**Background**

Builders of robots and machine tools need a compact synchronous servo motor for single axes, bolted to a metal gearbox or machine frame and run from a drive they already use. The axes are horizontal, so the motor need not hold them without power. The maker is an electric-motor works. It can pay for dedicated tools over two years' output. Assembly has one shift, and hand wiring is its slowest work.

**Goals**

- 9 N m continuous at stall, 27 N m for one second.
- 2 kW continuous at 3,000 rpm, and 3,800 rpm without load.
- Air up to 40 °C, no fan.
- Shaft load of 640 N radial at the middle of the shaft end and 125 N axial either way, for 20,000 hours at a mean 2,000 rpm.
- Mass at most 9 kg.
- Each cable can leave forward, rearward or to its own side, chosen at installation.
- 5,000 motors a year at a works cost of at most 280 euros.

**Constraints**

- Flange to IEC FF115: spigot 95 j6, 3 mm high, four 9 mm holes on a 115 mm circle. The M8 mounting screws go in from the motor's side.
- Shaft end 19 k6 by 40 mm, with a 6 mm parallel key and an M6 centre thread. Its shoulder is level with the flange face and locates the driven hub.
- Body within 110 mm square. With capped connectors, at most 280 mm behind the flange face and 105 mm above the axis.
- The drive gives 350 V three-phase, 6.8 A continuous and 22 A peak. It reads a two-pole resolver and a PTC thermistor.
- Cables end in M23 plugs: six-way for power, twelve-way for signals.
- IP65. Gearbox oil may stand against the shaft opening.

The designer's answer:

**What the shaft end asks for**

The worst shaft load is 640 N radial with 125 N axial, while the torque reverses at up to 27 N m. The weakest loaded section is the 19 mm end where its keyway begins, 5 mm from the shoulder. Only a 15.5 mm circle is left whole there. Torsion gives 27,000 / 731 = 37 MPa and bending 640 × 15 / 366 = 26 MPa, together about 70 MPa. C45 yields at about 300 MPa. In fatigue the keyway's end about doubles the stress, to 140 MPa, and C45 bears about 240 MPa reversed, so plain carbon steel will do.

**How wide the stator can be**

Torque grows with the square of the diameter, so I first try the full 110 mm body with a 100 mm stator. The mounting screws rule it out. On a 115 mm circle, a 13 mm M8 head reaches in to a radius of 51 mm, which leaves 1 mm for the housing wall. A 90 mm stator in a 100 mm square body leaves 6 mm. A channel with an 8 mm root radius in each corner lets the screws and their tool pass.

The stator is then 120 mm long with a 54 mm bore. At stall its gap shear is 9,100 / (2π × 27² × 120) = 0.017 N/mm², reasonable without a fan.

**Ten poles and twelve coils**

Coils on single teeth have short heads and can be wound by machine. With twelve teeth, eight poles use 0.866 of the winding and ten poles use 0.933. Eight poles would need 29 turns for the torque that ten give with 27, and 7 % more wire resistance. They also cog 24 times a turn instead of 60. I take ten.

The cogging period is 6 degrees, so the rear half of the rotor is turned by 3. Each rotor lamination has its poles 1.5 degrees off its keys, and turning half of them over gives the whole step from one die.

A segmented stator would hold more copper, but it means joining twelve segments per motor. One-piece laminations with a 2.8 mm slot mouth admit a 2.2 mm winding needle, and the copper fits.

**Why 27 turns**

I estimate 341 V between lines at 3,800 rpm, and 9.1 N m from 6.8 A with warm magnets. One turn more per coil gives 354 V, and the 350 V drive cannot reach the speed. One turn fewer gives 8.8 N m, and stall torque is missed.

Four coils in series make a phase: 108 turns of 0.9 mm wire, about 0.83 Ω cold. At stall the winding loses 3 × 6.8² × 0.83 × 1.43 = 165 W.

**Getting 165 W out**

The stator is shrunk into an aluminium housing, and epoxy fills the slots and surrounds the winding heads. The fit is 0.12 to 0.26 mm. At 130 °C the aluminium outgrows the iron by 110 × 11×10⁻⁶ × 90 = 0.11 mm, so the loosest pair still grips by 0.01 mm. That holds more than 100 N m by friction.

The body's surface is about 0.09 m². At 110 °C it sheds roughly half the heat, and the metal mounting must take the rest. I expect about 130 °C in the winding. The insulators are therefore PPS, the slot liners PPSU, the wedges aramid paper and the leads ETFE-insulated. A PTC bead on a coil of each phase trips the drive at 150 °C.

A body at 110 °C burns a hand at a touch, and running it cooler would cost stall torque. The housing therefore has a hot-surface sign on each side, and the manual must call for a guard wherever people can reach the motor.

**Keeping the rotor together**

Forty arched magnets sit in shallow pockets on the core, glued, under a 0.3 mm glass band. At 3,800 rpm they pull the band with 0.324 kg × 3,880 m/s² / 2π = 200 N, or 6 MPa. The rotor is 53 mm over the band, which leaves 0.5 mm of air.

The core is keyed and glued to the shaft. Peak torque loads the glue with only 0.14 MPa, and the glue takes up the keys' play when the torque reverses. Steel discs at both ends hold balancing putty.

**One bearing fixed, one sliding**

The front bearing is a 6006, held both ways. Its 30 mm bore leaves a 5.5 mm shoulder for the driven hub, where a 20 mm bore would leave half a millimetre. With 168.5 mm between bearings it carries 640 × 206.5 / 168.5 = 784 N.

Over 90 K the housing outgrows the shaft by 0.17 mm between the bearings, so the rear 6202 slides in its seat. A wave spring of 110 to 150 N keeps it free of play. In a hot motor, 125 N inward can still overcome the spring and shift the shaft by the front bearing's axial play. Whether the driven gear allows that is still to be asked of the buyer.

**Leads, resolver and sockets at the rear**

Sockets above the stator would find a 5 mm wall and no room for wires. They stand on the rear shield, 18 mm either side of the middle, and swivel through 270 degrees.

Inside, a connection board joins all 24 coil ends in star. This spares the line its slowest work. The board lies in the resin, and its two headers come through windows in the shield to keyed plugs.

The resolver sits behind the rear bearing. A clamp ring lets its stator be turned 10 degrees each way to set zero, then locks it. The power socket's earth contact makes first and breaks last.

**Water and oil**

The shaft seal's lip faces outward, toward the gearbox oil. O-rings seal both shields and both sockets, and a foam gasket seals the cover. Bonded seals lie under the cover screws and the rear shield's screws, because their holes would lead water past the gasket or the O-ring.

**What the cost aim decides**

- The rotor lamination is 50.4 mm across and is stamped out of the stator's 54 mm bore, in the same die and from the same strip.
- The housing is a sawn extrusion. A die-cast tube, even cored from both ends, would need about 1.2 mm of draft a side bored away again.
- Both shields and the cover are die cast, because they need ribs, bosses and wells that would be slow to mill.
- Bearings, seals, magnets, resolver, plugs and sockets are bought.

**Order of assembly and service**

The stack is fitted with insulators, pins and liners, wound, wedged and wired to its board. It drops into the housing at 180 °C and is potted. The magnets are magnetised on the finished rotor, which is then balanced and joined to the front shield. It enters the stator on a guide, because the magnets pull sideways. The rear shield, resolver, sockets and plugs follow.

With direct current locking the rotor, the resolver is set to zero. Then the cover goes on, and removing it gives access to the resolver and every plug.

**Check against the brief**

- 9 N m at stall: to be tested. The estimate of 9.1 leaves 1 %.
- 27 N m peak: to be tested. The estimate is 27.6 at 22 A.
- 3,800 rpm: to be tested. The estimate is 341 V of 350.
- 2 kW at 3,000 rpm in 40 °C air: to be tested. The rear shield may reach 125 °C and the sockets 105 °C, so the inner plugs are 150 °C grades and the sockets' inserts are glass-filled nylon.
- Bearing life: met by calculation, by a tenth, for a 6006 rated at 13,300 N. With 125 N outward added to at most 150 N of spring load, the equivalent load is 0.56 × 784 + 1.9 × 275 = 962 N. That gives (13,300 / 962)³ million turns, or 22,000 hours at 2,000 rpm. Constant running at 3,000 rpm would cut it to 14,700. Grease life is to be tested.
- Mass: estimated at 8 kg against 9, to be weighed.
- Size: met. The body is 100 mm square, plus 0.1 mm a side for the label and signs. The capped sockets reach at most 254 mm behind the flange face at any angle, and 92 mm above the axis.
- Cable directions: met. Each elbow turns from -56 to 214 degrees, with forward, its own side and rearward all in that range. An elbow can swing its whole range only with the other turned aside.
- Flange, shaft end, M23 plugs, resolver and thermistor inputs: met. The spigot is 95 j6 by 3 mm, with four 9 mm holes on 115 mm. The shaft end is 19 k6 by 40 mm, with a 6 mm key, an M6 thread and its shoulder level with the flange face. The inserts have six and twelve contacts, the resolver has two poles and the thermistor is a PTC.
- IP65 and oil at the shaft: to be tested. The seal's lip runs at 6 m/s, which calls for a land of about 55 HRC. The shaft must be hardened there, which isn't in the model yet.
- 280 euros: not costed. The shared lamination die, extruded housing, cast shields and connection board serve it. The cost must be added up before release, with the tools spread over 10,000 motors, and so must the hours one shift needs for 5,000 a year.

One trade-off and one question of strength remain. Without power the shaft coasts, as the brief allows. The tightest shrink fit strains the housing by 0.26 / 90, up to 200 MPa if the stack did not give. That is above the 170 MPa that 6063-T6 guarantees. How much the stack gives must be worked out, also for the stress at the stator pin's hole, and samples at the limits must prove it. If it gives too little, the housing needs a stronger alloy, such as 6082-T6.

design.py (build123d, millimetres) builds the pieces and their assembly, and ends with product, the parts list, where each made piece names the folder of its shop programs. Its other words: bodies: what moves as one, the first standing still; joins: how the copies of a body hold; joints: a tree, each at 0 in the pose drawn; after: joints that move first; holds_by: the pair that keeps a setting, or hand, or load; flexible: thin and springy; stops: copies that meet at the end of a range; cables: drawn only; order: each copy with the way it comes from, and how far; show: about six seconds of the product at work; stands: false if it is held, hung or bolted down; mounted: what a wall, door or bench holds; part_of: the larger machine; in_place: wound, tied or threaded where it sits; carries: the load of its use; yearly: how many are made in a year; spec: the ratings, loads, sizes and flows of such a product; drives: what moves each axis; tools: tool points with their payload; tolerances: datums, sizes and fits that matter, by piece. Part 1 of 2:

FILE: design.py
"""Synchronous servo motor: 9 N m at stall, ten poles, 3800 rpm, resolver, B5 flange.

Round pieces are built about Z, which points to the shaft end; Y is up.
"""
from functools import cache
from math import cos, radians, sin, tan

from build123d import *


# Body
FRAME = 100
LOBE = 65  # width of a side between two corner channels
CHANNEL_R = 8
EDGE_R = 1.5
SEAM = 0.4
FLANGE_T = 8.5
HOUSING_L = 177
REAR_L = 36.5
COVER_L = 8  # with its gasket
GASKET_T, GASKET_GAP = 2, 1.25  # closed-cell silicone foam, free and fitted
HOUSING_END = -FLANGE_T - HOUSING_L
REAR_END = HOUSING_END - REAR_L
COVER_Z, COVER_T = REAR_END - GASKET_GAP, COVER_L - GASKET_GAP
STOCK = 0.6  # on cast faces that are machined
LEAD_IN = 0.5

# Flange: IEC 60072 B5, FF115, spigot 95 j6
BOLT_CIRCLE, BOLT_HOLE = 115, 9
CORNER_CIRCLE, CORNER_R = 135, 3
SPIGOT_D, SPIGOT_H = 95, 3
RECESS_D, RECESS_Z = 85, -1.5
EJECTOR_D, EJECTOR_R, EJECTOR_DEPTH = 8, 33, 0.2
FRONT_WEB, FRONT_HUB_D = 3.5, 62
CORING_R, CORING_W, CORING_DEPTH = 46.6, 2.8, 5

# Body screws: M5 from the front in the upper and lower lobes, M4 from the rear in the side lobes
SCREW_ACROSS, SCREW_OUT = 26, 43.3
FRONT_SCREWS = [(i * SCREW_ACROSS, j * SCREW_OUT) for i, j in ((1, 1), (-1, 1), (-1, -1), (1, -1))]
REAR_SCREWS = [(y, x) for x, y in FRONT_SCREWS]
FRONT_SINK_D, FRONT_SINK = 10, 5.3
REAR_SINK_D, REAR_SINK = 7.5, 25
FRONT_THREAD, REAR_THREAD = 16, 12  # depths in the housing
CLEARANCE = {2.5: 2.7, 3: 3.4, 4: 4.5, 5: 5.5}
TAP_DRILL = {2.5: 2.05, 3: 2.5, 4: 3.3, 5: 4.2, 6: 5}

# Centring rings of the shields, each with an O-ring
FRONT_SEAT, REAR_SEAT, SEAT_PLAY = 88, 91, 0.04
RING_L, RING_WALL = 6, 3.2
CORD, GROOVE_W, GROOVE_DEPTH = 1.5, 2, 1.15
GROOVE_FROM = 1.5  # from the shield's face

# Shaft end: DIN 748 19 k6 x 40, key DIN 6885 A, centre hole DIN 332 D
END_D, END_FIT, END_L, END_FILLET = 19, 0.01, 40, 0.6
KEY_W, KEY_L, KEYWAY_DEPTH, KEY_Z = 6, 32, 3.5, 21
KEYWAY_W = KEY_W - 0.03  # P9
KEY_ANGLE = 62
CENTRE_D, CENTRE_THREAD, CENTRE_DEPTH, CENTRE_SINK = 6, 16, 21, 8.5
SEAL_D, SEAL_W, SEAL_FIT = 47, 7, 0.2  # DIN 3760
SEAL_FLOOR, SEAL_STOP_D = RECESS_Z - SEAL_W, 43  # the shoulder that the seal is pressed onto
SEAL_LAND = 29.95  # h11: the front bearing slides over it without scoring it

# Bearings (bore, outside, width) and their retaining rings (on the shaft: groove, thickness, groove width; in the bore: outside, thickness, bevel)
FRONT_BORE, FRONT_OD, FRONT_W = 30, 55, 13
REAR_BORE, REAR_OD, REAR_W = 15, 35, 11
FRONT_BEARING_Z, REAR_BEARING_Z = -11.5, -181  # their front faces
SHAFT_CLIP_D, SHAFT_CLIP_T, SHAFT_CLIP_W = 28.6, 1.5, 1.6  # DIN 471
BORE_CLIP_D, BORE_CLIP_T, BORE_CLIP_BEVEL = 57.4, 2, 15  # as seated: the bevel wedges it against the bearing, and takes up 0.15 each way
BORE_GROOVE_D, BORE_GROOVE_UNDER = 58.6, 0.3  # the groove begins under the bearing's edge
FRONT_HUB_END = -29
JOURNAL_FIT, FLOAT_PLAY = 0.01, 0.02  # m5 on the shaft, which leaves C3 bearings about 0.01 of clearance; G7 in the rear shield
WAVE_OD, WAVE_ID, WAVE_T, WAVE_FITTED, WAVE_FREE = 34.4, 28, 0.5, 3, 5.3  # 68 N/mm: 110 to 150 N, hot to cold
WAVE_WORKING = 3.4  # the bearings' play and minus widths, and the warm housing, all widen its room

# Stator
SLOTS, SHEET, SHEETS = 12, 0.5, 240
STACK_L, PACKET = SHEET * SHEETS, 20
STACK_Z = -41
STACK_END = STACK_Z - STACK_L
STATOR_D, STATOR_BORE = 90, 54
SHRINK = 0.18  # 0.12 to 0.26 within the limits: a housing at 130 C still grips
PIN_D, PIN_L, PIN_HOLE, PIN_REACH = 4, 6, 3.98, 1.5  # it stands in the housing's mouth, and guides the stack in by its notch
PIN_Z, PIN_TIP = STACK_END + PIN_D, STATOR_D / 2 - PIN_REACH
PIN_NOTCH_W, PIN_NOTCH_DEPTH = 4.3, 1.8
TOOTH_W, SLOT_MOUTH = 7.5, 2.8
SLOT_LIP, SLOT_TOP, SLOT_BOTTOM, SLOT_R = 28, 29, 39.8, 0.75  # along the slot's middle, from the axis
HALF_PITCH = 180 / SLOTS
PEG_D, PEG_HOLE, PEG_R, PEG_ANGLES = 2.3, 2.5, 41.8, (90, 240, 300)  # an insulator goes on one way only
LINER_T, LINER_PLAY, LINER_FOLD = 0.5, 0.05, 0.3  # a PPSU profile, good for 180 C
CUFF = 3  # the liner stands out of the stack, and laps the wedge by 2.1, plus the thickness of both: no way from wire to iron is shorter
WEDGE_T, WEDGE_W, WEDGE_TOP = 0.5, 6.7, 29.45  # aramid paper, class H
COIL_GAP = 2.4  # the way of the winding needle, 2.2 wide, between two coils
PLATE_T, PLATE_D = 1.2, 86.6  # the end insulator's plate
CROWN_R, GUARD_W, GUARD_T, GUARD_H = 2, 8.8, 1.2, 8.5  # on each tooth
FENCE_R, FENCE_T, FENCE_H = 40.5, 2.6, 8.5  # its outer wall, which holds the terminal pins
PILLAR_W, PILLAR_H = 4, 12.5  # on the wall, under the board
STUD_D, STUD_H, STUD_ANGLES = 1.5, 3.2, (0, 90, 210)  # they find the board before the pins do
TURNS, WIRE_D = 27, 0.9  # laid in layers: 51 % copper beside the needle's way
TERMINAL_D, TERMINAL_L, TERMINAL_Z, WRAPS = 1, 10, 5, 3
BARB_D, BARB_T, BARB_L = 1.3, 0.2, 2  # swaged on the pin's root, they bite into its cored hole
TERMINALS_AT = [(k + 0.5) * HALF_PITCH for k in range(2 * SLOTS)]
FRONT_POTTING, REAR_POTTING = 11.5, 16.5  # from the stack; the rear one covers the board and its solder joints

# Rotor
POLES, MAGNET_RINGS, STAGGER = 10, 4, 3
MAGNET_W, MAGNET_T, MAGNET_EDGE, MAGNET_L = 13.2, 3.2, 1.8, STACK_L / MAGNET_RINGS
CORE_BORE, CORE_FLAT, CORE_D, POCKET_W = 32, 23, 50.4, 13.4  # the pockets hold two thirds of a magnet's edge
CORE_FIT = 0.04  # play of core and discs on the shaft, filled with retaining compound: the torque reverses
CORE_KEYS, CORE_KEY_W, CORE_KEY_H, CORE_KEYWAY = 2, 4, 1.5, 2  # opposite each other, in balance
BAND_T = 0.3
DISC_D, DISC_T = 2 * CORE_FLAT, 8  # steel, so they stay below the magnets
DISC_HOLE, DISC_HOLE_DEPTH, DISC_HOLE_R, DISC_HOLES = 4.5, 6.3, 19.5, 16  # putty corrects 21 g mm a disc; the core's play and the magnets' scatter make 17 at most
COLLAR_D, NECK_D = 37, 20

# Resolver of size 15 and its clamp
RESOLVER_D, RESOLVER_ROTOR_D, RESOLVER_BORE, RESOLVER_L, RESOLVER_Z = 36.8, 26, 12, 16, -198
RESOLVER_PLAY, RESOLVER_ANGLE, RESOLVER_GAP = 0.04, 135, 20  # the gap in the hub lets its stator be trimmed by 10 degrees each way
TAIL_KEY_W, TAIL_KEY_L, TAIL_KEYWAY_DEPTH, TAIL_KEY_Z = 3, 10, 1.8, -205  # DIN 6885 A, in line with the core's keys
TAIL_KEYWAY_W = TAIL_KEY_W - 0.02  # P9
RESOLVER_PROUD = 0.3  # of its seat, so that the clamp bears on the resolver whatever its length
RESOLVER_END = RESOLVER_Z - RESOLVER_L
NUT_D, NUT_PITCH, NUT_H, SHAFT_END = 10, 0.75, 7.6, -223.5
CLAMP_T, CLAMP_BORE, CLAMP_D, CLAMP_R, CLAMP_ANGLES = 2, 33, 55, 22.5, (90, 210, 330)
FORK_W, FORK_REACH, FORK_PLAY = 15, 35, 0.3  # two forks find the cover's upper and lower posts, whose draft takes up 0.1 of the play

# Connection board, in its own view (from the rear)
BOARD_D, BOARD_BORE, BOARD_T = 87.4, 55, 1.6
BOARD_Z = STACK_END - PILLAR_H
TERMINAL_HOLE, NOTCH_W = 1.4, 1.8
PHASE_ANGLE, PHASE_R, SENSOR_ANGLE, SENSOR_R = 225, 32, 315, 35
PHASE_PITCH, PHASE_PIN, PHASE_HOLE = 7.5, 1.4, 1.7
SENSOR_PITCH, SENSOR_PIN, SENSOR_PEG, SENSOR_PEG_FIT, SENSOR_PEG_PITCH = 3, 0.6, 1.5, 0.15, 7.2
PTC_D, PTC_ARC, PTC_ANGLES = 2.6, 11, (330, 360, 420)  # a bead on a coil of each phase: V, W, U
PTC_LEAD, PTC_TAIL, PTC_HOLE = 1.8, 2, 3.4  # its pair of leads, in one sleeve
PHASE_BODY, SENSOR_BODY, RESOLVER_BODY = (22, 8, 20), (10, 6, 20), (5, 11, 6)  # the board's headers stand 6 out of the rear shield's web
PLUG_GRIP, PLUG_DEPTH, SHROUD, PIN_TAIL = 7, 4.5, 0.8, 0.8

# Inside of the rear shield and cover
REAR_DRAFT, ROOM_DRAFT = 0.75, 0.8
REAR_TAPER = 0.5  # what the draft takes off each side
REAR_WALL, REAR_WEB, ROOF_T, ROOM_DIAGONAL, WELL_BOSS = 3.7, 3.5, 6.3, 62, 7
REAR_RIBS, REAR_RIB_H = (45, 135), 5
REAR_HUB_D, REAR_HUB_FRONT, HUB_HOLE = 44, 7, 28
COVER_SCREW_R, POST_R, POST_TIE, PAD_R, PAD_TIE = 35, 4, 3, 6, 8
COVER_SCREWS = [(COVER_SCREW_R, 0), (0, COVER_SCREW_R), (-COVER_SCREW_R, 0), (0, -COVER_SCREW_R)]
COVER_THREAD, CLAMP_THREAD, EARTH_THREAD = 10, 8, 8
EARTH_AT, EARTH_Z, EARTH_ANGLE = (33, 15), -12, 25
COVER_WALL, COVER_SINK_D, COVER_SINK, TAB_W, TAB_T, TAB_H = 2.7, 8.4, 5.1, 10, 3, 3.5
KEY_TAB_X = 21
SCREW_SEAL_BORE, SCREW_SEAL_D, SCREW_SEAL_T = 4.5, 7, 1

# M23 x 1 angled sockets, each built upright on its flange with the mouth toward +X
SOCKETS = {"power": (18, -199.5), "signal": (-18, -206.5)}  # across and along the motor
SOCKET_FLANGE, SOCKET_FLANGE_T, SOCKET_PITCH = 26.5, 2.5, 21.2
SOCKET_HOLE, SOCKET_BORE, SOCKET_RING = 16, 13, 18
SOCKET_SCREWS = [(i * SOCKET_PITCH / 2, j * SOCKET_PITCH / 2) for i, j in ((1, 1), (-1, 1), (-1, -1), (1, -1))]
SOCKET_THREAD = 4.2
TOWER_D, TOWER_FOOT, TOWER_H = 25, 4.5, 42
MOUTH_D, MOUTH_Z, MOUTH_END = 23, 26, 43
MOUTH_NECK, MOUTH_COLLAR, COLLAR_FROM, COLLAR_TO, NECK_BLEND = 21, 26, 18, 21, 1.5
CAP_D, CAP_RIM, CAP_END = 25, 27, 45.5
SWIVEL_D, SWIVEL_RANGE = 19, (-56, 214)  # 270 degrees, set so that a mouth stops short of the other tower
SWIVEL_ASIDE = 90  # where one elbow stands while the other goes right round
SWIVEL_SET = {"power": 0, "signal": -8}
INSERT_D, INSERT_FROM, INSERT_L, CRIMP_L = 20, 24, 8, 4
LEAD_WAY, CHAMBER_L = 17, 8  # the power insert's chambers reach 4 beyond the crimps: 5.6 of creepage to the shell
POWER_PIN, SIGNAL_PIN, PIN_OUT, EARTH_LEAD = 2, 1, 8, 2  # the earth pin makes first and breaks last
EARTH_SPRING_T, EARTH_SPRING_W = 0.3, 1.8
LABEL = (70, 40, 0.1)
SIGN_W, SIGN_Z = 40, -35  # hot-surface triangles, between the label's place and the flange

# Limits (lower, upper) on the nominal diameters
END_LIMITS, SPIGOT_LIMITS = (0.002, 0.015), (-0.009, 0.013)  # k6, j6
FRONT_JOURNAL_LIMITS, REAR_JOURNAL_LIMITS, FLOAT_LIMITS = (0.008, 0.017), (0.007, 0.015), (0.009, 0.034)  # m5, m5, G7
STATOR_LIMITS, STATOR_SEAT_LIMITS = (-0.04, 0.06), (-SHRINK - 0.02, -SHRINK + 0.02)
FACE_PLACE = 0.05  # each way, on the faces that set the wave spring's room and line up the resolver


def polar(radius, angle):
    return radius * cos(radians(angle)), radius * sin(radians(angle))


def turned_by(point, angle):
    (x, y), (c, s) = point, polar(1, angle)
    return x * c - y * s, x * s + y * c


def slope(length, angle):
    return abs(length) * tan(radians(angle))


BOLTS = [polar(BOLT_CIRCLE / 2, 45 + 90 * k) for k in range(4)]
PEGS = [polar(PEG_R, angle) for angle in PEG_ANGLES]
EARTH_PIN, *POWER_PINS = [polar(5.5, 60 * k + 90) for k in range(6)]
SIGNAL_PINS = [polar(6.5, 40 * k + 90) for k in range(9)] + [polar(2.5, 120 * k + 30) for k in range(3)]
TERMINALS = [polar(PEG_R, angle) for angle in TERMINALS_AT]
PHASE_PINS = [(k * PHASE_PITCH, 0) for k in (-1, 0, 1)]
SENSOR_PINS = [(k * SENSOR_PITCH / 2, 0) for k in (-1, 1)]
SENSOR_PEGS = [(k * SENSOR_PEG_PITCH / 2, 0) for k in (-1, 1)]
RESOLVER_PINS = [(0, (k - 2.5) * 1.5) for k in range(6)]
PHASE_SEAT, SENSOR_SEAT = (Location(polar(radius, angle), angle + 90) for radius, angle in ((PHASE_R, PHASE_ANGLE), (SENSOR_R, SENSOR_ANGLE)))


def on_board(pins, seat):
    return [tuple((seat * Pos(*pin)).position)[:2] for pin in pins]


def outline(corners, plane=Plane.XY):
    """A polygon; a third number at a corner is its radius."""
    with BuildSketch(plane) as sketch:
        Polygon(*[corner[:2] for corner in corners], align=None)
        for x, y, *radius in corners:
            if radius:
                fillet(sketch.vertices().sort_by_distance((x, y, 0))[0], radius[0])
    return sketch.sketch


def section(*corners):
    """The half section (radius, z) of something round."""
    return outline(corners, Plane.XZ)


def ring_section(bore, outside, z0, z1, edge=0.0):
    r0, r1 = bore / 2, outside / 2
    if not edge:
        return section((r0, z0), (r1, z0), (r1, z1), (r0, z1))
    return section((r0 + edge, z0), (r1 - edge, z0), (r1, z0 + edge), (r1, z1 - edge), (r1 - edge, z1), (r0 + edge, z1), (r0, z1 - edge), (r0, z0 + edge))


def circles(d, places, plane):
    with BuildSketch(plane) as sketch:
        with Locations(*places):
            Circle(d / 2)
    return sketch.sketch


def body_corners(inset=0.0, top=0.0):
    """The motor's cross-section: a square with a channel in each corner."""
    side, lobe = FRAME / 2 - inset, LOBE / 2 - inset
    quarter = [((side, lobe), EDGE_R), ((lobe, lobe), CHANNEL_R + inset), ((lobe, side), EDGE_R)]
    corners = [(*turned_by(point, 90 * k), radius) for k in range(4) for point, radius in quarter]
    return [(round(x, 6), round(y + top * (y > side - 1), 6), radius) for x, y, radius in corners]


def centring_ring(seat, face, way):
    """A shield's centring ring from its face to its tip, with the O-ring's groove."""
    r = (seat - SEAT_PLAY) / 2
    steps = [(r, 0), (r, GROOVE_FROM), (r - GROOVE_DEPTH, GROOVE_FROM), (r - GROOVE_DEPTH, GROOVE_FROM + GROOVE_W), (r, GROOVE_FROM + GROOVE_W), (r, RING_L - LEAD_IN), (r - LEAD_IN, RING_L)]
    return [(radius, face + way * z) for radius, z in steps]


# ---------------------------------------------------------------- housing and shields


@cache
def front_casting():
    back, tip, web = -FLANGE_T - STOCK, -FLANGE_T - RING_L - STOCK, RECESS_Z - FRONT_WEB
    spigot, ring, hub, hub_end = SPIGOT_D / 2 + STOCK, FRONT_SEAT / 2, FRONT_HUB_D / 2, FRONT_HUB_END - STOCK
    bore, seal, step = FRONT_OD / 2 - STOCK / 2, SEAL_D / 2 - STOCK / 2, FRONT_BEARING_Z - STOCK
    stop, floor = (SEAL_STOP_D - STOCK) / 2, SEAL_FLOOR + STOCK
    with BuildPart() as casting:
        with BuildSketch(Plane.XY.offset(back)) as flange:
            Rectangle(FRAME, FRAME)
            Circle(CORNER_CIRCLE / 2, mode=Mode.INTERSECT)
            fillet(flange.vertices(), CORNER_R)
        extrude(amount=STOCK / 2 - back, taper=1.5)
        Cylinder(ring - 1, 3 * FLANGE_T, mode=Mode.SUBTRACT)
        revolve(section(
            (seal, RECESS_Z), (RECESS_D / 2 - 1, RECESS_Z, 1.5), (RECESS_D / 2, SPIGOT_H + STOCK),
            (spigot - 0.2, SPIGOT_H + STOCK), (spigot, STOCK / 2), (spigot, back), (ring + STOCK, back), (ring + STOCK - 0.3, tip),
            (ring - RING_WALL, tip), (ring - RING_WALL - slope(tip - web, 2), web, 1), (hub + slope(hub_end - web, 1), web, 1), (hub, hub_end),
            (bore, hub_end), (bore - slope(hub_end - step, 1.5), step, 0.8), (stop, step),
            (stop - slope(step - floor, 3), floor), (seal - slope(floor - RECESS_Z, 3), floor, 0.8)), Axis.Z)
        with BuildSketch(Plane.XY.offset(web + 0.5)):  # ribs
            with PolarLocations((hub + ring - RING_WALL) / 2, 8, 22.5):
                Rectangle(ring - RING_WALL - hub + 3, 3.6)
        extrude(amount=-RING_L - 2, taper=3)
        with BuildSketch(Plane.XY.offset(RECESS_Z)):
            with PolarLocations(EJECTOR_R, 6):
                Circle(EJECTOR_D / 2)
        extrude(amount=-EJECTOR_DEPTH, taper=10, mode=Mode.SUBTRACT)
        with BuildSketch(Plane.XY.offset(back)):  # grooves under the housing keep the wall even
            for middle, span in ((0, 98), (90, 42), (180, 98), (270, 42)):
                SlotArc(Edge.make_circle(CORING_R, start_angle=middle - span / 2, end_angle=middle + span / 2), CORING_W)
        extrude(amount=CORING_DEPTH, dir=(0, 0, 1), taper=4, mode=Mode.SUBTRACT)
        # Mounting holes and counterbores are cored, then drilled
        extrude(circles(BOLT_HOLE - STOCK, BOLTS, Plane.XY.offset(STOCK)), amount=back - STOCK, taper=2, mode=Mode.SUBTRACT)
        extrude(circles(FRONT_SINK_D - STOCK, FRONT_SCREWS, Plane.XY.offset(SPIGOT_H + STOCK)), amount=-SPIGOT_H - FRONT_SINK, taper=2, mode=Mode.SUBTRACT)
    return casting.part


def make_front_shield():
    clip = FRONT_BEARING_Z - FRONT_W
    bore, seal, stop, groove, spigot = FRONT_OD / 2, SEAL_D / 2, SEAL_STOP_D / 2, BORE_GROOVE_D / 2, SPIGOT_D / 2
    with BuildPart() as shield:
        add(front_casting())
        # Flange face and spigot
        revolve(section((FRAME, 0), (spigot, 0), (spigot, SPIGOT_H - LEAD_IN), (spigot - LEAD_IN, SPIGOT_H), (0, SPIGOT_H), (0, 10), (FRAME, 10)), Axis.Z, mode=Mode.SUBTRACT)
        # Housing face, centring ring and the hub's end
        clear = FRONT_HUB_D / 2 + 4
        revolve(section((FRAME, -FLANGE_T), *centring_ring(FRONT_SEAT, -FLANGE_T, -1), (clear, -FLANGE_T - RING_L), (clear, FRONT_HUB_END), (0, FRONT_HUB_END), (0, -40), (FRAME, -40)), Axis.Z, mode=Mode.SUBTRACT)
        # Seal seat 47 H8 with its shoulder, bearing seat 55 H7 and the retaining ring's bevelled groove
        revolve(section(
            (0, RECESS_Z), (seal + LEAD_IN, RECESS_Z), (seal, RECESS_Z - LEAD_IN), (seal, SEAL_FLOOR), (stop, SEAL_FLOOR), (stop, FRONT_BEARING_Z), (bore, FRONT_BEARING_Z),
            (bore, clip + BORE_GROOVE_UNDER), (groove, clip + BORE_GROOVE_UNDER), (groove, clip - BORE_CLIP_T + slope(groove - bore, BORE_CLIP_BEVEL)), (bore, clip - BORE_CLIP_T),
            (bore, FRONT_HUB_END + LEAD_IN), (bore + LEAD_IN, FRONT_HUB_END), (0, FRONT_HUB_END)), Axis.Z, mode=Mode.SUBTRACT)
        with Locations(*BOLTS):
            Hole(BOLT_HOLE / 2)
        with Locations(*FRONT_SCREWS):
            CounterBoreHole(CLEARANCE[5] / 2, FRONT_SINK_D / 2, FRONT_SINK)
    return shield.part


def drilled(d, thread):
    """A tap hole is two pitches deeper than its thread."""
    return thread + 2 * (d - TAP_DRILL[d])


def tapped(d, depth):
    """A blind tapped hole below z = 0."""
    core, floor = TAP_DRILL[d] / 2, -drilled(d, depth)
    with BuildPart() as hole:
        revolve(section((0, 0), (d / 2, 0), (d / 2, -depth), (core, -depth), (core, floor), (0, floor - slope(core, 20))), Axis.Z)
    return hole.part


def housing_bore():
    """(radius, z) from the rear: the rear shield's seat, the stator's seat with its shoulder, the front shield's seat."""
    rear, stator, front = REAR_SEAT / 2, (STATOR_D - SHRINK) / 2, FRONT_SEAT / 2
    shoulder, step = STACK_Z + FLANGE_T, -HOUSING_L + RING_L + 1
    return [(rear + LEAD_IN, -HOUSING_L), (rear, -HOUSING_L + 2 * LEAD_IN), (rear, step), (stator, step + 2), (stator, shoulder), (front, shoulder), (front, -2 * LEAD_IN), (front + LEAD_IN, 0)]


def make_housing():
    with BuildPart() as housing:
        extrude(outline(body_corners()), amount=HOUSING_L, dir=(0, 0, -1))
        chamfer(housing.edges().filter_by(Plane.XY).group_by(Axis.Z)[0], SEAM)
        revolve(section((0, -HOUSING_L), *housing_bore(), (0, 0)), Axis.Z, mode=Mode.SUBTRACT)
        front_thread, rear_thread = tapped(5, FRONT_THREAD), tapped(4, REAR_THREAD)
        with Locations(*FRONT_SCREWS):
            add(front_thread, mode=Mode.SUBTRACT)
        with Locations(*[Location((x, y, -HOUSING_L), (180, 0, 0)) for x, y in REAR_SCREWS]):
            add(rear_thread, mode=Mode.SUBTRACT)
        extrude(circles(PIN_HOLE, [(0, PIN_Z + FLANGE_T)], Plane.XZ), amount=FRAME / 2, mode=Mode.SUBTRACT)  # reamed for the stator pin, underneath
    return housing.part


def room_corners():
    """The room in the rear shield as it opens under the cover; the gasket has a land of 2.8 round each screw's well."""
    side, lobe = FRAME / 2 - REAR_WALL, LOBE / 2 - REAR_WALL
    shelf, boss, corner = SCREW_ACROSS - WELL_BOSS, SCREW_OUT - WELL_BOSS, slope(WELL_BOSS, 22.5)
    upper = [(side, shelf), (SCREW_OUT - corner, shelf), (boss, SCREW_ACROSS - corner), (boss, ROOM_DIAGONAL - boss), (lobe, ROOM_DIAGONAL - lobe)]
    half = [(lobe, -side), *[(x, -y) for x, y in upper[::-1]], *upper, (lobe, FRAME / 2 - ROOF_T)]
    return half + [(-x, y) for x, y in half[::-1]]


def rear_room(plane, post=POST_R, tie=POST_TIE):
    """The room with a post for each cover screw."""
    with BuildSketch(plane) as room:
        Polygon(*room_corners(), align=None)
        with PolarLocations(COVER_SCREW_R, len(COVER_SCREWS)):
            Circle(post, mode=Mode.SUBTRACT)
            Rectangle(FRAME, tie, align=(Align.MIN, Align.CENTER), mode=Mode.SUBTRACT)
        fillet(room.vertices(), 1.5)
    return room.sketch


def boss_section(radius, top):
    """A drafted boss that stands on the rear shield's web."""
    foot = radius + slope(top + REAR_WEB, 1.5)
    return section((0, top), (radius, top), (foot, -REAR_WEB, 1), (foot + 1.2, -REAR_WEB), (foot + 1.2, 1 - REAR_WEB), (0, 1 - REAR_WEB))


SPRING_SEAT = REAR_BEARING_Z - REAR_W - WAVE_FITTED - HOUSING_END
RESOLVER_SEAT = RESOLVER_Z - HOUSING_END
REAR_HUB_END = RESOLVER_END + RESOLVER_PROUD - HOUSING_END
CLAMP_SCREWS = [polar(CLAMP_R, angle) for angle in CLAMP_ANGLES]
SOCKET_SEATS = [(x, z - HOUSING_END) for x, z in SOCKETS.values()]


@cache
def rear_casting():
    back, tip, ring = -REAR_L - STOCK, RING_L + STOCK, REAR_SEAT / 2
    hub, nose, end = REAR_HUB_D / 2, REAR_HUB_FRONT + STOCK, REAR_HUB_END - STOCK
    bearing, resolver, middle = (REAR_OD - STOCK) / 2, (RESOLVER_D - STOCK) / 2, (SPRING_SEAT + RESOLVER_SEAT) / 2
    with BuildPart() as room:
        extrude(rear_room(Plane.XY.offset(back)), amount=-back - REAR_WEB, dir=(0, 0, 1), taper=ROOM_DRAFT)
        fillet(room.faces().sort_by(Axis.Z)[-1].edges(), 0.8)
    with BuildPart() as casting:
        extrude(outline(body_corners(top=STOCK + 0.2), Plane.XY.offset(STOCK)), amount=STOCK - back, dir=(0, 0, -1), taper=REAR_DRAFT)
        add(room.part, mode=Mode.SUBTRACT)
        # Centring ring and the hub for bearing and resolver
        revolve(section((ring + STOCK, 0), (ring + STOCK - 0.3, tip), (ring - RING_WALL, tip), (ring - RING_WALL - 0.4, STOCK, 1), (ring - RING_WALL - 2, STOCK), (ring - RING_WALL - 2, 0)), Axis.Z)
        foot = hub + slope(end + REAR_WEB, 1.5)
        revolve(section((0, nose), (hub, nose), (hub + 0.4, STOCK, 1.5), (foot + 1.8, STOCK), (foot + 1.8, -REAR_WEB), (foot, -REAR_WEB, 1.5), (hub, end), (0, end)), Axis.Z)
        # Bosses for the resolver clamp and the earth screw, and ribs
        with BuildPart(mode=Mode.PRIVATE) as clamp_boss:
            revolve(boss_section(3.6, end), Axis.Z)
        with BuildPart(mode=Mode.PRIVATE) as earth_boss:
            revolve(boss_section(4, EARTH_Z - STOCK), Axis.Z)
        with Locations(*CLAMP_SCREWS):
            add(clamp_boss.part)
        with Locations(EARTH_AT):
            add(earth_boss.part)
        with BuildSketch(Plane.XY.offset(1 - REAR_WEB)):
            with Locations(*[Location(polar(33, angle), angle) for angle in REAR_RIBS]):
                Rectangle(25, 3.4)
        extrude(amount=-REAR_RIB_H - 1, taper=3)
        revolve(section(
            (0, nose), (bearing, nose), (bearing - slope(nose - SPRING_SEAT, 1.5), SPRING_SEAT + STOCK, 0.8), (HUB_HOLE / 2 + 0.15, SPRING_SEAT + STOCK), (HUB_HOLE / 2, middle),
            (HUB_HOLE / 2 + 0.15, RESOLVER_SEAT - STOCK), (resolver - slope(end - RESOLVER_SEAT, 1.5), RESOLVER_SEAT - STOCK, 0.8), (resolver, end), (0, end)), Axis.Z, mode=Mode.SUBTRACT)
        # The shield's screws sit deep in cored wells
        extrude(circles(REAR_SINK_D + 0.8, REAR_SCREWS, Plane.XY.offset(back)), amount=REAR_SINK + STOCK, taper=1, mode=Mode.SUBTRACT)
        extrude(circles(CLEARANCE[4] - 0.3, REAR_SCREWS, Plane.XY.offset(STOCK)), amount=REAR_SINK - REAR_L - STOCK, taper=2, mode=Mode.SUBTRACT)
        # Windows for the board's headers, and a gap in the hub for the resolver's
        with BuildSketch(Plane.XY.offset(-REAR_WEB - 1.6)):
            for radius, angle, (long, deep, _) in ((PHASE_R, PHASE_ANGLE, PHASE_BODY), (SENSOR_R, SENSOR_ANGLE, SENSOR_BODY)):
                with PolarLocations(radius, 1, 180 - angle):
                    RectangleRounded(deep + 4, long + 4, 3)
        extrude(amount=REAR_WEB + 1.6 + STOCK, taper=3, mode=Mode.SUBTRACT)
        with BuildSketch(Plane.XY.offset(end)):
            with PolarLocations(hub - 1, 1, RESOLVER_ANGLE):
                Rectangle(16, RESOLVER_GAP)
        extrude(amount=RESOLVER_SEAT - 4 - end, taper=3, mode=Mode.SUBTRACT)
    return casting.part


def make_rear_shield():
    bearing, resolver, clear = (REAR_OD + FLOAT_PLAY) / 2, (RESOLVER_D + RESOLVER_PLAY) / 2, REAR_HUB_D / 2 + 10
    roof = Plane((0, FRAME / 2, 0), x_dir=(1, 0, 0), z_dir=(0, 1, 0))
    with BuildPart() as shield:
        add(rear_casting())
        # Housing face, centring ring and the floating bearing's seat 35 G7
        revolve(section(
            (FRAME, 0), *centring_ring(REAR_SEAT, 0, 1), (clear, RING_L), (clear, REAR_HUB_FRONT), (bearing + LEAD_IN, REAR_HUB_FRONT), (bearing, REAR_HUB_FRONT - LEAD_IN),
            (bearing, SPRING_SEAT), (0, SPRING_SEAT), (0, 20), (FRAME, 20)), Axis.Z, mode=Mode.SUBTRACT)
        # Cover face, the hub's end and the resolver's seat
        revolve(section(
            (FRAME, -REAR_L), (CLAMP_D / 2 + 1, -REAR_L), (CLAMP_D / 2 + 1, REAR_HUB_END), (resolver + LEAD_IN, REAR_HUB_END), (resolver, REAR_HUB_END + LEAD_IN),
            (resolver, RESOLVER_SEAT), (0, RESOLVER_SEAT), (0, -50), (FRAME, -50)), Axis.Z, mode=Mode.SUBTRACT)
        extrude(circles(10, [EARTH_AT], Plane.XY.offset(EARTH_Z)), amount=-2, mode=Mode.SUBTRACT)
        extrude(circles(CLEARANCE[4], REAR_SCREWS, Plane.XY), amount=-REAR_L, mode=Mode.SUBTRACT)
        for d, depth, z, places in ((4, COVER_THREAD, -REAR_L, COVER_SCREWS), (3, CLAMP_THREAD, REAR_HUB_END, CLAMP_SCREWS), (4, EARTH_THREAD, EARTH_Z, [EARTH_AT])):
            hole = tapped(d, depth)
            with Locations(*[Location((x, y, z), (180, 0, 0)) for x, y in places]):
                add(hole, mode=Mode.SUBTRACT)
        # The sockets' face, with their lead holes and threads
        split(bisect_by=roof, keep=Keep.BOTTOM)
        extrude(circles(SOCKET_HOLE, [(x, -z) for x, z in SOCKET_SEATS], roof), amount=-ROOF_T - 2, mode=Mode.SUBTRACT)
        hole = tapped(2.5, SOCKET_THREAD)
        with Locations(*[roof.location * Pos(x + dx, dz - z) for x, z in SOCKET_SEATS for dx, dz in SOCKET_SCREWS]):
            add(hole, mode=Mode.SUBTRACT)
    return shield.part


def make_cover_gasket():
    with BuildPart() as gasket:
        extrude(outline(body_corners(REAR_TAPER)), amount=GASKET_T, dir=(0, 0, 1))
        extrude(outline([(*corner, EDGE_R) for corner in room_corners()]), amount=GASKET_T, dir=(0, 0, 1), mode=Mode.SUBTRACT)
    return gasket.part


def make_rear_cover():
    floor = COVER_WALL - COVER_T
    with BuildPart() as pocket:
        extrude(rear_room(Plane.XY, PAD_R, PAD_TIE), amount=-floor, dir=(0, 0, -1), taper=4)
        fillet(pocket.faces().sort_by(Axis.Z)[0].edges(), 0.8)
    with BuildPart() as cover:
        extrude(outline(body_corners()), amount=COVER_T, dir=(0, 0, -1), taper=2)
        fillet(cover.faces().sort_by(Axis.Z)[0].edges(), 1)
        add(pocket.part, mode=Mode.SUBTRACT)
        with BuildSketch(Plane.XY.offset(floor - 0.1)):  # four tabs centre the gasket, and the cover in the shield
            with PolarLocations(ROOM_DIAGONAL * cos(radians(45)), 4, 45):
                Rectangle(TAB_T, TAB_W, align=(Align.MAX, Align.CENTER))
            with Locations((KEY_TAB_X, REAR_WALL - FRAME / 2)):  # a fifth lets the cover go on one way only
                Rectangle(TAB_W, TAB_T, align=(Align.CENTER, Align.MIN))
        extrude(amount=TAB_H - floor + 0.1, taper=3)
        # Bare collars stand on the shield's bare posts: the screws clamp metal, which earths the cover, and the gasket's squeeze is fixed
        extrude(circles(2 * POST_R, COVER_SCREWS, Plane.XY), amount=GASKET_GAP, taper=8)
        extrude(circles(CLEARANCE[4] + 0.4, COVER_SCREWS, Plane.XY.offset(GASKET_GAP)), amount=COVER_SINK - COVER_T - GASKET_GAP, taper=4, mode=Mode.SUBTRACT)
        extrude(circles(COVER_SINK_D, COVER_SCREWS, Plane.XY.offset(-COVER_T)), amount=COVER_SINK, taper=4, mode=Mode.SUBTRACT)
    return cover.part


# ---------------------------------------------------------------- stator


def slot_side(along, inset=0.0):
    """Half the slot's width at that distance from the axis."""
    return slope(along, HALF_PITCH) - (TOOTH_W / 2 + inset) / cos(radians(HALF_PITCH))


def slot_corners():
    """One slot, about the X axis, open to the bore."""
    half = [(STATOR_BORE / 2 - 1, SLOT_MOUTH / 2), (SLOT_LIP, SLOT_MOUTH / 2), (SLOT_TOP, slot_side(SLOT_TOP)), (SLOT_BOTTOM, slot_side(SLOT_BOTTOM), SLOT_R)]
    return [(x, -y, *r) for x, y, *r in half] + half[::-1]


def notch_corners():
    """The stator pin's notch, behind the lowest tooth."""
    side, mouth, floor = PIN_NOTCH_W / 2, -STATOR_D / 2 - 0.3, PIN_NOTCH_DEPTH - STATOR_D / 2
    return [(-side, mouth), (side, mouth), (side, floor, 0.3), (-side, floor, 0.3)]


def make_stator_lamination():
    slot, notch = outline(slot_corners()), outline(notch_corners())
    with BuildPart() as lamination:
        with BuildSketch():
            Circle(STATOR_D / 2)
            Circle(STATOR_BORE / 2, mode=Mode.SUBTRACT)
            with PolarLocations(0, SLOTS, HALF_PITCH):
                add(slot, mode=Mode.SUBTRACT)
            with Locations(*PEGS):
                Circle(PEG_HOLE / 2, mode=Mode.SUBTRACT)
            add(notch, mode=Mode.SUBTRACT)
        extrude(amount=SHEET)
    return lamination.part


def make_stator_pin():
    with BuildPart() as pin:
        Cylinder(PIN_D / 2, PIN_L, align=(Align.CENTER, Align.CENTER, Align.MIN))
        chamfer(pin.edges().filter_by(GeomType.CIRCLE), 0.4)
    return pin.part


@cache
def make_end_insulator():
    slot, inner = outline(slot_corners()), STATOR_BORE / 2 + 0.2
    side, top = TOOTH_W / 2, CUFF + CROWN_R
    with BuildPart() as tooth:
        with BuildSketch(Plane.XY.offset(PLATE_T)):  # the wall that keeps the coil out of the bore
            with Locations((inner + GUARD_T / 2 + 0.05, 0)):
                Rectangle(GUARD_T, GUARD_W)
        extrude(amount=GUARD_H, taper=0.7)
        chamfer(tooth.faces().sort_by(Axis.Z)[-1].edges().sort_by(SortBy.LENGTH)[:2], 2)
        # The crown that the wire bends over, beyond the liner's cuff
        crown = outline([(-side, PLATE_T), (side, PLATE_T), (side, top, CROWN_R), (-side, top, CROWN_R)], Plane.YZ.offset(inner + 1))
        extrude(crown, amount=FENCE_R - inner - 0.5, dir=(1, 0, 0))
    with BuildPart() as insulator:
        lean = slope(PILLAR_H - PLATE_T, 0.7)
        revolve(section((FENCE_R - lean, PLATE_T), (FENCE_R + FENCE_T + lean, PLATE_T), (FENCE_R + FENCE_T, PILLAR_H), (FENCE_R, PILLAR_H)), Axis.Z)
        with BuildSketch(Plane.XY.offset(PILLAR_H)):  # the wall is low between its pillars
            with PolarLocations(PEG_R, SLOTS, HALF_PITCH):
                Rectangle(10, 2 * (slope(PEG_R, HALF_PITCH) - PILLAR_W / 2))
        extrude(amount=FENCE_H - PILLAR_H, taper=3, mode=Mode.SUBTRACT)
        with BuildSketch(Plane.XY.offset(FENCE_H)):  # gaps for the resin
            with PolarLocations(PEG_R, SLOTS, HALF_PITCH):
                Rectangle(6, 5)
        extrude(amount=4 - FENCE_H, taper=3, mode=Mode.SUBTRACT)
        extrude(circles(TERMINAL_D, TERMINALS, Plane.XY.offset(FENCE_H)), amount=TERMINAL_Z - FENCE_H, mode=Mode.SUBTRACT)
        with BuildSketch():
            Circle(PLATE_D / 2)
            Circle(inner, mode=Mode.SUBTRACT)
            with PolarLocations(0, SLOTS, HALF_PITCH):
                add(slot, mode=Mode.SUBTRACT)
        extrude(amount=PLATE_T)
        with PolarLocations(0, SLOTS):
            add(tooth.part)
        with BuildSketch():  # the crowns are cored
            with PolarLocations((SLOT_TOP + SLOT_BOTTOM) / 2, SLOTS):
                Rectangle(9, TOOTH_W - 2.6)
        extrude(amount=CUFF, taper=8, mode=Mode.SUBTRACT)
        extrude(circles(PEG_D, PEGS, Plane.XY), amount=-2, taper=3)
        extrude(circles(STUD_D, [polar(PEG_R, angle) for angle in STUD_ANGLES], Plane.XY.offset(PILLAR_H)), amount=STUD_H, taper=3)
    return insulator.part


@cache
def make_terminal_pin():
    with BuildPart() as pin:
        Cylinder(TERMINAL_D / 2, TERMINAL_L, align=(Align.CENTER, Align.CENTER, Align.MIN))
        chamfer(pin.edges().filter_by(GeomType.CIRCLE), 0.3)
        root, tip = TERMINAL_D / 2 - 0.1, BARB_D / 2
        extrude(outline([(0, LEAD_IN), (root, LEAD_IN), (tip, LEAD_IN + BARB_L), (0, LEAD_IN + BARB_L)], Plane.YZ), amount=BARB_T / 2, both=True)
        mirror(about=Plane.XZ)
    return pin.part


LINER_L, LINING = STACK_L + 2 * CUFF, LINER_PLAY + LINER_T
COIL_TOP, COIL_BOTTOM = WEDGE_TOP + WEDGE_T, SLOT_BOTTOM - LINING


def lining(inset):
    """Lip, shoulder and bottom corner of half a slot, at that distance from the iron."""
    mouth, shoulder = Vector(SLOT_LIP, SLOT_MOUTH / 2), Vector(SLOT_TOP, slot_side(SLOT_TOP))
    along = (shoulder - mouth).normalized()
    lip = mouth + along * LINER_PLAY + along.rotate(Axis.Z, -90) * inset
    shoulder = lip + along * ((slot_side(lip.X, inset) - lip.Y) / (along.Y - slope(along.X, HALF_PITCH)))
    return [(lip.X, lip.Y), (shoulder.X, shoulder.Y), (SLOT_BOTTOM - inset, slot_side(SLOT_BOTTOM - inset, inset))]


def make_slot_liner():
    """Its lips lie under the tooth tips, over the wedge."""
    (lip, shoulder, bottom), (inner_lip, inner_shoulder, inner_bottom) = lining(LINER_PLAY), lining(LINING)
    half = [(*bottom, SLOT_R), (*shoulder, LINER_FOLD + LINER_T), lip, inner_lip, (*inner_shoulder, LINER_FOLD), (*inner_bottom, SLOT_R - LINER_T)]
    with BuildPart() as liner:
        extrude(outline(half + [(x, -y, *r) for x, y, *r in half[::-1]]), amount=LINER_L, dir=(0, 0, 1))
    return liner.part


def make_slot_wedge():
    with BuildPart() as wedge:
        with BuildSketch():
            RectangleRounded(LINER_L, WEDGE_W, 1)
        extrude(amount=WEDGE_T)
    return wedge.part


def coil_section(inset, square):
    """The turns beside the tooth that lies along X; at the heads they stay square to the tooth, clear of the wedge's way."""
    corners = [(COIL_TOP, slot_side(COIL_TOP, inset)), (COIL_TOP, COIL_GAP / 2), (COIL_BOTTOM, COIL_GAP / 2), (COIL_BOTTOM, slot_side(COIL_BOTTOM, inset))]
    corners = [turned_by((along, -across), HALF_PITCH) for along, across in corners]
    if square:
        corners[1] = corners[0][0], corners[1][1]
    else:
        corners[3] = *corners[3], SLOT_R - LINER_T
    return outline(corners, Plane.XY.offset(CUFF))


@cache
def coil_head(ends):
    """The turns over an end insulator's crown, with or without the two wire ends, each wrapped round its terminal pin."""
    flat, terminal = TOOTH_W / 2 - CROWN_R, polar(PEG_R, TERMINALS_AT[0])
    with BuildPart() as head:
        revolve(coil_section(0, True), Axis((0, flat, CUFF), (1, 0, 0)), 90)
        extrude(head.faces().filter_by(Plane.XZ).sort_by(Axis.Y)[0], amount=flat, dir=(0, -1, 0))
        if ends:
            outward = Plane.YZ.rotated((0, 0, TERMINALS_AT[0])).offset(PEG_R - WIRE_D)
            extrude(circles(WIRE_D, [(0, FENCE_H + WIRE_D / 2 + 0.1)], outward), amount=-4)
            extrude(circles(TERMINAL_D + 2 * WIRE_D, [terminal], Plane.XY.offset(FENCE_H)), amount=WRAPS * WIRE_D)
            extrude(circles(TERMINAL_D, [terminal], Plane.XY.offset(FENCE_H)), amount=WRAPS * WIRE_D, mode=Mode.SUBTRACT)
        mirror(about=Plane.XZ)
    return head.part


def make_coil():
    """Coils on odd teeth are wound the other way round. The turns are drawn as one solid"""
    front, rear = coil_head(False), coil_head(True)
    with BuildPart() as coil:
        extrude(coil_section(LINING, False), amount=LINER_L, dir=(0, 0, -1))
        mirror(about=Plane.XZ)
        add(front)
        with Locations(Location((0, 0, -STACK_L), (180, 0, 0))):
            add(rear)
    return coil.part


def make_connection_board():
    with BuildPart() as board:
        with BuildSketch():
            Circle(BOARD_D / 2)
            Circle(BOARD_BORE / 2, mode=Mode.SUBTRACT)
            for angle in STUD_ANGLES:
                with PolarLocations(PEG_R + NOTCH_W, 1, angle):
                    SlotCenterToCenter(2 * NOTCH_W, NOTCH_W, mode=Mode.SUBTRACT)
        extrude(amount=BOARD_T)
        with Locations(*TERMINALS):
            Hole(TERMINAL_HOLE / 2)
        with Locations(*on_board(PHASE_PINS, PHASE_SEAT)):
            Hole(PHASE_HOLE / 2)
        with Locations(*on_board(SENSOR_PEGS, SENSOR_SEAT)):
            Hole(SENSOR_PEG / 2)
        with Locations(SENSOR_SEAT):
            Hole(PTC_HOLE / 2)
    return board.part


PTC_Z = CUFF + CROWN_R - TOOTH_W / 2 + slope(SENSOR_R, HALF_PITCH) + (PTC_D - COIL_GAP + 0.06) / 2 / cos(radians(HALF_PITCH))
PTC_IN = 8  # how far the leads reach into their header


@cache
def make_thermistor():
    """Three beads in series. Their double-insulated leads pass the board without touching its copper, and are crimped in the sensor header."""
    runs = [(PTC_LEAD, SENSOR_ANGLE, PTC_ANGLES[-1] - SENSOR_ANGLE), *[(PTC_D, angle - PTC_ARC / 2, PTC_ARC) for angle in PTC_ANGLES]]
    foot = PTC_Z - PTC_D / 2
    with BuildPart() as sensor:
        for d, start, arc in runs:
            revolve(circles(d, [(SENSOR_R, PTC_Z)], Plane.XZ.rotated((0, 0, start))), Axis.Z, arc)
        extrude(circles(PTC_TAIL, [SENSOR_SEAT], Plane.XY.offset(foot)), amount=PILLAR_H + BOARD_T + PTC_IN - foot)
    return sensor.part


def potting(outside, height, rear):
    insulator, head, sensor, pin = make_end_insulator(), coil_head(rear), make_thermistor(), make_terminal_pin()
    with BuildPart() as resin:
        revolve(ring_section(STATOR_BORE, outside, CUFF, height), Axis.Z)
        add(insulator, mode=Mode.SUBTRACT)
        with PolarLocations(0, SLOTS):
            add(head, mode=Mode.SUBTRACT)
        if rear:
            revolve(ring_section(BOARD_BORE, BOARD_D, PILLAR_H, PILLAR_H + BOARD_T), Axis.Z, mode=Mode.SUBTRACT)
            add(sensor, mode=Mode.SUBTRACT)
            with Locations(*[(*terminal, TERMINAL_Z) for terminal in TERMINALS]):
                add(pin, mode=Mode.SUBTRACT)
            extrude(circles(PHASE_PIN, on_board(PHASE_PINS, PHASE_SEAT), Plane.XY.offset(PILLAR_H)), amount=-PIN_TAIL, mode=Mode.SUBTRACT)
            with BuildSketch(Plane.XY.offset(PILLAR_H + BOARD_T)):
                for seat, size in ((PHASE_SEAT, PHASE_BODY), (SENSOR_SEAT, SENSOR_BODY)):
                    with Locations(seat):
                        Rectangle(*size[:2])
            extrude(amount=height, mode=Mode.SUBTRACT)
        add(resin.solids().sort_by(SortBy.VOLUME)[-1], mode=Mode.REPLACE)  # no resin reaches closed pockets
    return resin.part


def make_front_potting():
    return potting(FRONT_SEAT, FRONT_POTTING, False)


def make_rear_potting():
    return potting(STATOR_D - SHRINK, REAR_POTTING, True)


# ---------------------------------------------------------------- rotor

CORE_SEAT_FROM, CORE_SEAT_TO = STACK_Z + DISC_T, STACK_END - DISC_T - 1
SHAFT_CLIP_Z = FRONT_BEARING_Z + SHAFT_CLIP_W
COLLAR_Z = FRONT_BEARING_Z - FRONT_W
THREAD_FROM, RELIEF_W, RELIEF_D = RESOLVER_END + 1.5, 2, 8.8
CORE_KEYWAY_TO = STACK_Z + CORE_KEY_W / 2
TAIL_CENTRE = 3.2


def shaft_front():
    """(radius, z) from the shaft end to the collar."""
    end, land, seat, collar = (END_D + END_FIT) / 2, SEAL_LAND / 2, (FRONT_BORE + JOURNAL_FIT) / 2, COLLAR_D / 2
    return [
        (end - 1, END_L), (end, END_L - 1), (end, 0, END_FILLET), (land - LEAD_IN, 0), (land, -1), (land, SHAFT_CLIP_Z), (seat, FRONT_BEARING_Z),
        (seat, COLLAR_Z), (collar - LEAD_IN, COLLAR_Z), (collar, COLLAR_Z - LEAD_IN), (collar, CORE_SEAT_FROM)]


def shaft_rear():
    """(radius, z) from the tail to the collar."""
    nut, resolver, seat, neck, core = NUT_D / 2, (RESOLVER_BORE - 0.02) / 2, (REAR_BORE + JOURNAL_FIT) / 2, NECK_D / 2, (CORE_BORE - CORE_FIT) / 2
    return [
        (nut - 0.6, SHAFT_END), (nut, SHAFT_END + 0.6), (nut, THREAD_FROM), (resolver - 0.3, THREAD_FROM), (resolver, THREAD_FROM + 0.6), (resolver, RESOLVER_Z),
        (seat - 0.3, RESOLVER_Z), (seat, RESOLVER_Z + 0.8), (seat, REAR_BEARING_Z), (neck - 0.3, REAR_BEARING_Z), (neck, REAR_BEARING_Z + 0.3), (neck, CORE_SEAT_TO - 1),
        (core - LEAD_IN, CORE_SEAT_TO - 1), (core, CORE_SEAT_TO), (core, CORE_SEAT_FROM), (COLLAR_D / 2, CORE_SEAT_FROM)]

def make_shaft():
    core, floor = TAP_DRILL[CENTRE_D] / 2, END_L - CENTRE_DEPTH
    with BuildPart() as shaft:
        revolve(section((0, END_L), *shaft_front(), *shaft_rear()[-2::-1], (0, SHAFT_END)), Axis.Z)
        revolve(ring_section(SHAFT_CLIP_D, COLLAR_D, FRONT_BEARING_Z, SHAFT_CLIP_Z), Axis.Z, mode=Mode.SUBTRACT)
        revolve(ring_section(RELIEF_D, COLLAR_D, THREAD_FROM - RELIEF_W, THREAD_FROM), Axis.Z, mode=Mode.SUBTRACT)
        revolve(section(
            (0, END_L), (CENTRE_SINK / 2, END_L), (CENTRE_D / 2, END_L - slope((CENTRE_SINK - CENTRE_D) / 2, 60)), (CENTRE_D / 2, END_L - CENTRE_THREAD),
            (core, END_L - CENTRE_THREAD), (core, floor), (0, floor - slope(core, 20))), Axis.Z, mode=Mode.SUBTRACT)
        revolve(section((0, SHAFT_END), (TAIL_CENTRE / 2, SHAFT_END), (0, SHAFT_END + slope(TAIL_CENTRE / 2, 60))), Axis.Z, mode=Mode.SUBTRACT)
        with BuildSketch(Plane.YZ.offset(END_D / 2 - KEYWAY_DEPTH)):
            with Locations((0, KEY_Z)):
                SlotOverall(KEY_L, KEYWAY_W, rotation=90)
        extrude(amount=KEY_W, mode=Mode.SUBTRACT)
        for k in range(CORE_KEYS):  # for the laminations' keys
            with BuildSketch(Plane.YZ.rotated((0, 0, 360 / CORE_KEYS * k)).offset(CORE_BORE / 2 - CORE_KEYWAY)):
                with Locations((0, (CORE_KEYWAY_TO + CORE_SEAT_TO - CORE_KEY_W) / 2)):
                    SlotOverall(CORE_KEYWAY_TO - CORE_SEAT_TO + CORE_KEY_W, CORE_KEY_W, rotation=90)
            extrude(amount=CORE_KEYWAY + 1, mode=Mode.SUBTRACT)
        with BuildSketch(Plane.YZ.offset(RESOLVER_BORE / 2 - TAIL_KEYWAY_DEPTH)):  # for the resolver's key
            with Locations((0, TAIL_KEY_Z)):
                SlotOverall(TAIL_KEY_L, TAIL_KEYWAY_W, rotation=90)
        extrude(amount=TAIL_KEY_W, mode=Mode.SUBTRACT)
    return shaft.part


def parallel_key(width, length):
    with BuildPart() as key:
        with BuildSketch():
            SlotOverall(length, width)
        extrude(amount=width)
        chamfer(key.edges().filter_by(Plane.XY), width / 20)
    return key.part


def make_key():
    return parallel_key(KEY_W, KEY_L)


def make_resolver_key():
    return parallel_key(TAIL_KEY_W, TAIL_KEY_L)


def make_rotor_lamination():
    """The poles lie half the stagger off the keys, so that laminations turned over give the whole stagger."""
    with BuildPart() as lamination:
        with BuildSketch():
            Circle(CORE_D / 2)
            with PolarLocations(CORE_FLAT, POLES, STAGGER / 2):
                Rectangle(MAGNET_T, POCKET_W, align=(Align.MIN, Align.CENTER), mode=Mode.SUBTRACT)
            Circle(CORE_BORE / 2, mode=Mode.SUBTRACT)
            with PolarLocations(CORE_BORE / 2, CORE_KEYS):
                RectangleRounded(2 * CORE_KEY_H, CORE_KEY_W - CORE_FIT, 0.3)
        extrude(amount=SHEET)
    return lamination.part


def make_magnet():
    side = MAGNET_W / 2
    with BuildPart() as magnet:
        with BuildSketch():
            with BuildLine():
                Polyline((MAGNET_EDGE, -side), (0, -side), (0, side), (MAGNET_EDGE, side))
                ThreePointArc((MAGNET_EDGE, side), (MAGNET_T, 0), (MAGNET_EDGE, -side))
            make_face()
        extrude(amount=MAGNET_L, dir=(0, 0, 1))
    return magnet.part


def make_rotor_band():
    with BuildPart() as band:
        revolve(ring_section(2 * (CORE_FLAT + MAGNET_T), 2 * (CORE_FLAT + MAGNET_T + BAND_T), 0, STACK_L), Axis.Z)
    return band.part


def make_balance_disc():
    """Its pockets face away from the core, and take the balancing putty."""
    radius, floor = DISC_HOLE / 2, DISC_T - DISC_HOLE_DEPTH
    with BuildPart() as pocket:
        revolve(section((0, DISC_T), (radius, DISC_T), (radius, floor), (0, floor - slope(radius, 20))), Axis.Z)
    with BuildPart() as disc:
        revolve(ring_section(CORE_BORE, DISC_D, 0, DISC_T, LEAD_IN), Axis.Z)
        with PolarLocations(DISC_HOLE_R, DISC_HOLES):
            add(pocket.part, mode=Mode.SUBTRACT)
    return disc.part


# ---------------------------------------------------------------- bearings and seals

FRONT_INNER, REAR_INNER, RACE_DEPTH = 38.2, 21.4, 0.8  # outside of the inner rings


def inner_ring(bore, shoulder, width):
    with BuildPart() as ring:
        revolve(ring_section(bore, shoulder, 0, width, 0.3), Axis.Z)
        with Locations((0, 0, width / 2)):
            Torus(shoulder / 2 + width / 4 - RACE_DEPTH, width / 4 + 0.03, mode=Mode.SUBTRACT)
    return ring.part


def outer_ring(shoulder, outside, width):
    """With its seals, and its balls as one ring"""
    with BuildPart() as ring:
        revolve(ring_section(outside - (outside - shoulder) / 2, outside, 0, width, 0.3), Axis.Z)
        revolve(ring_section(shoulder + 0.1, outside - 1, 0.4, width - 0.4), Axis.Z)
        with Locations((0, 0, width / 2)):
            Torus(shoulder / 2 + width / 4 - RACE_DEPTH, width / 4)
    return ring.part


def make_front_inner_ring():
    return inner_ring(FRONT_BORE, FRONT_INNER, FRONT_W)


def make_front_outer_ring():
    return outer_ring(FRONT_INNER, FRONT_OD, FRONT_W)


def make_rear_inner_ring():
    return inner_ring(REAR_BORE, REAR_INNER, REAR_W)


def make_rear_outer_ring():
    return outer_ring(REAR_INNER, REAR_OD, REAR_W)


def make_shaft_clip():
    eyes = [polar(SHAFT_CLIP_D / 2 + 2.8, k * 13) for k in (-1, 1)]
    with BuildPart() as clip:
        with BuildSketch():
            Circle(SHAFT_CLIP_D / 2 + 3)
            with Locations(*eyes):
                Circle(2.3)
                Circle(1, mode=Mode.SUBTRACT)
            Circle(SHAFT_CLIP_D / 2, mode=Mode.SUBTRACT)
            Rectangle(SHAFT_CLIP_D, 3.5, align=(Align.MIN, Align.CENTER), mode=Mode.SUBTRACT)
        extrude(amount=SHAFT_CLIP_T)
    return clip.part


def make_bore_clip():
    eyes = [polar(BORE_CLIP_D / 2 - 4.5, k * 20) for k in (-1, 1)]
    with BuildPart() as clip:
        with BuildSketch():
            Circle(BORE_CLIP_D / 2)
            Circle(BORE_CLIP_D / 2 - 4.5, mode=Mode.SUBTRACT)
            with Locations(*eyes):
                Circle(2.7)
                Circle(1.25, mode=Mode.SUBTRACT)
            Rectangle(BORE_CLIP_D, 12, align=(Align.MIN, Align.CENTER), mode=Mode.SUBTRACT)
        extrude(amount=BORE_CLIP_T)
        revolve(section((FRONT_OD / 2, 0), (BORE_GROOVE_D / 2, 0), (BORE_GROOVE_D / 2, slope((BORE_GROOVE_D - FRONT_OD) / 2, BORE_CLIP_BEVEL))), Axis.Z, mode=Mode.SUBTRACT)
    return clip.part


def make_wave_spring():
    """Drawn 0.2 into the bearing and into its floor, not at its free height"""
    rise = (WAVE_FITTED - WAVE_T) / 2 + 0.2
    rims = [Edge.make_spline([(*polar(d / 2, angle), rise * cos(radians(3 * angle)) - WAVE_T / 2) for angle in range(0, 360, 15)], periodic=True) for d in (WAVE_ID, WAVE_OD)]
    with BuildPart() as spring:
        add(Solid.extrude(Face.make_surface_from_curves(*rims), (0, 0, WAVE_T)))
    return spring.part


def make_shaft_seal():
    """Its open side and garter spring face outward."""
    shaft, rim = FRONT_BORE / 2, (SEAL_D + SEAL_FIT) / 2
    with BuildPart() as seal:
        revolve(section(
            (rim - 2.5, SEAL_W), (rim - 0.3, SEAL_W), (rim, SEAL_W - 0.3), (rim, 0.8), (rim - 0.4, 0), (shaft + 0.8, 0), (shaft + 0.8, 2.5), (shaft - 0.2, 4.8),
            (shaft + 0.6, 6), (shaft + 3.2, 6, 0.9), (shaft + 3.2, 3.8, 0.9), (shaft + 2, 3.4), (shaft + 2, 1.8, 0.6), (rim - 2.5, 1.8, 0.6)), Axis.Z)
    return seal.part


def o_ring(bore):
    with BuildPart() as ring:
        Torus((bore + CORD) / 2, CORD / 2)
    return ring.part


def make_front_o_ring():
    return o_ring(FRONT_SEAT - 2 * CORD)


def make_rear_o_ring():
    return o_ring(REAR_SEAT - 2 * CORD)


def make_socket_o_ring():
    return o_ring(SOCKET_RING)


def make_screw_seal():
    """A steel ring with a rubber lip, drawn as one ring"""
    with BuildPart() as seal:
        revolve(ring_section(SCREW_SEAL_BORE, SCREW_SEAL_D, 0, SCREW_SEAL_T), Axis.Z)
    return seal.part


# ---------------------------------------------------------------- resolver and plugs

ON_FLOOR = (Align.CENTER, Align.CENTER, Align.MIN)


def header(size, pins, pin_d, tail=None):
    """A shrouded header with a window for the plug's latch and a slot for its key; with a tail, its pins are soldered."""
    long, wide, high = size
    floor = high - PLUG_DEPTH
    foot = floor if tail is None else -tail
    with BuildPart() as part:
        Box(long, wide, high, align=ON_FLOOR)
        with Locations((0, 0, floor)):
            Box(long - 2 * SHROUD, wide - 2 * SHROUD, high, align=ON_FLOOR, mode=Mode.SUBTRACT)
        with Locations((long / 2, 0, high - 3)):
            Box(2 * SHROUD + 0.2, 3, 1.5, align=ON_FLOOR, mode=Mode.SUBTRACT)
        with Locations((-long / 2, wide / 5, floor)):
            Box(2 * SHROUD + 0.2, 1.2, high, align=ON_FLOOR, mode=Mode.SUBTRACT)
        extrude(circles(pin_d, pins, Plane.XY.offset(foot)), amount=high - 1.5 - foot)
    return part.part
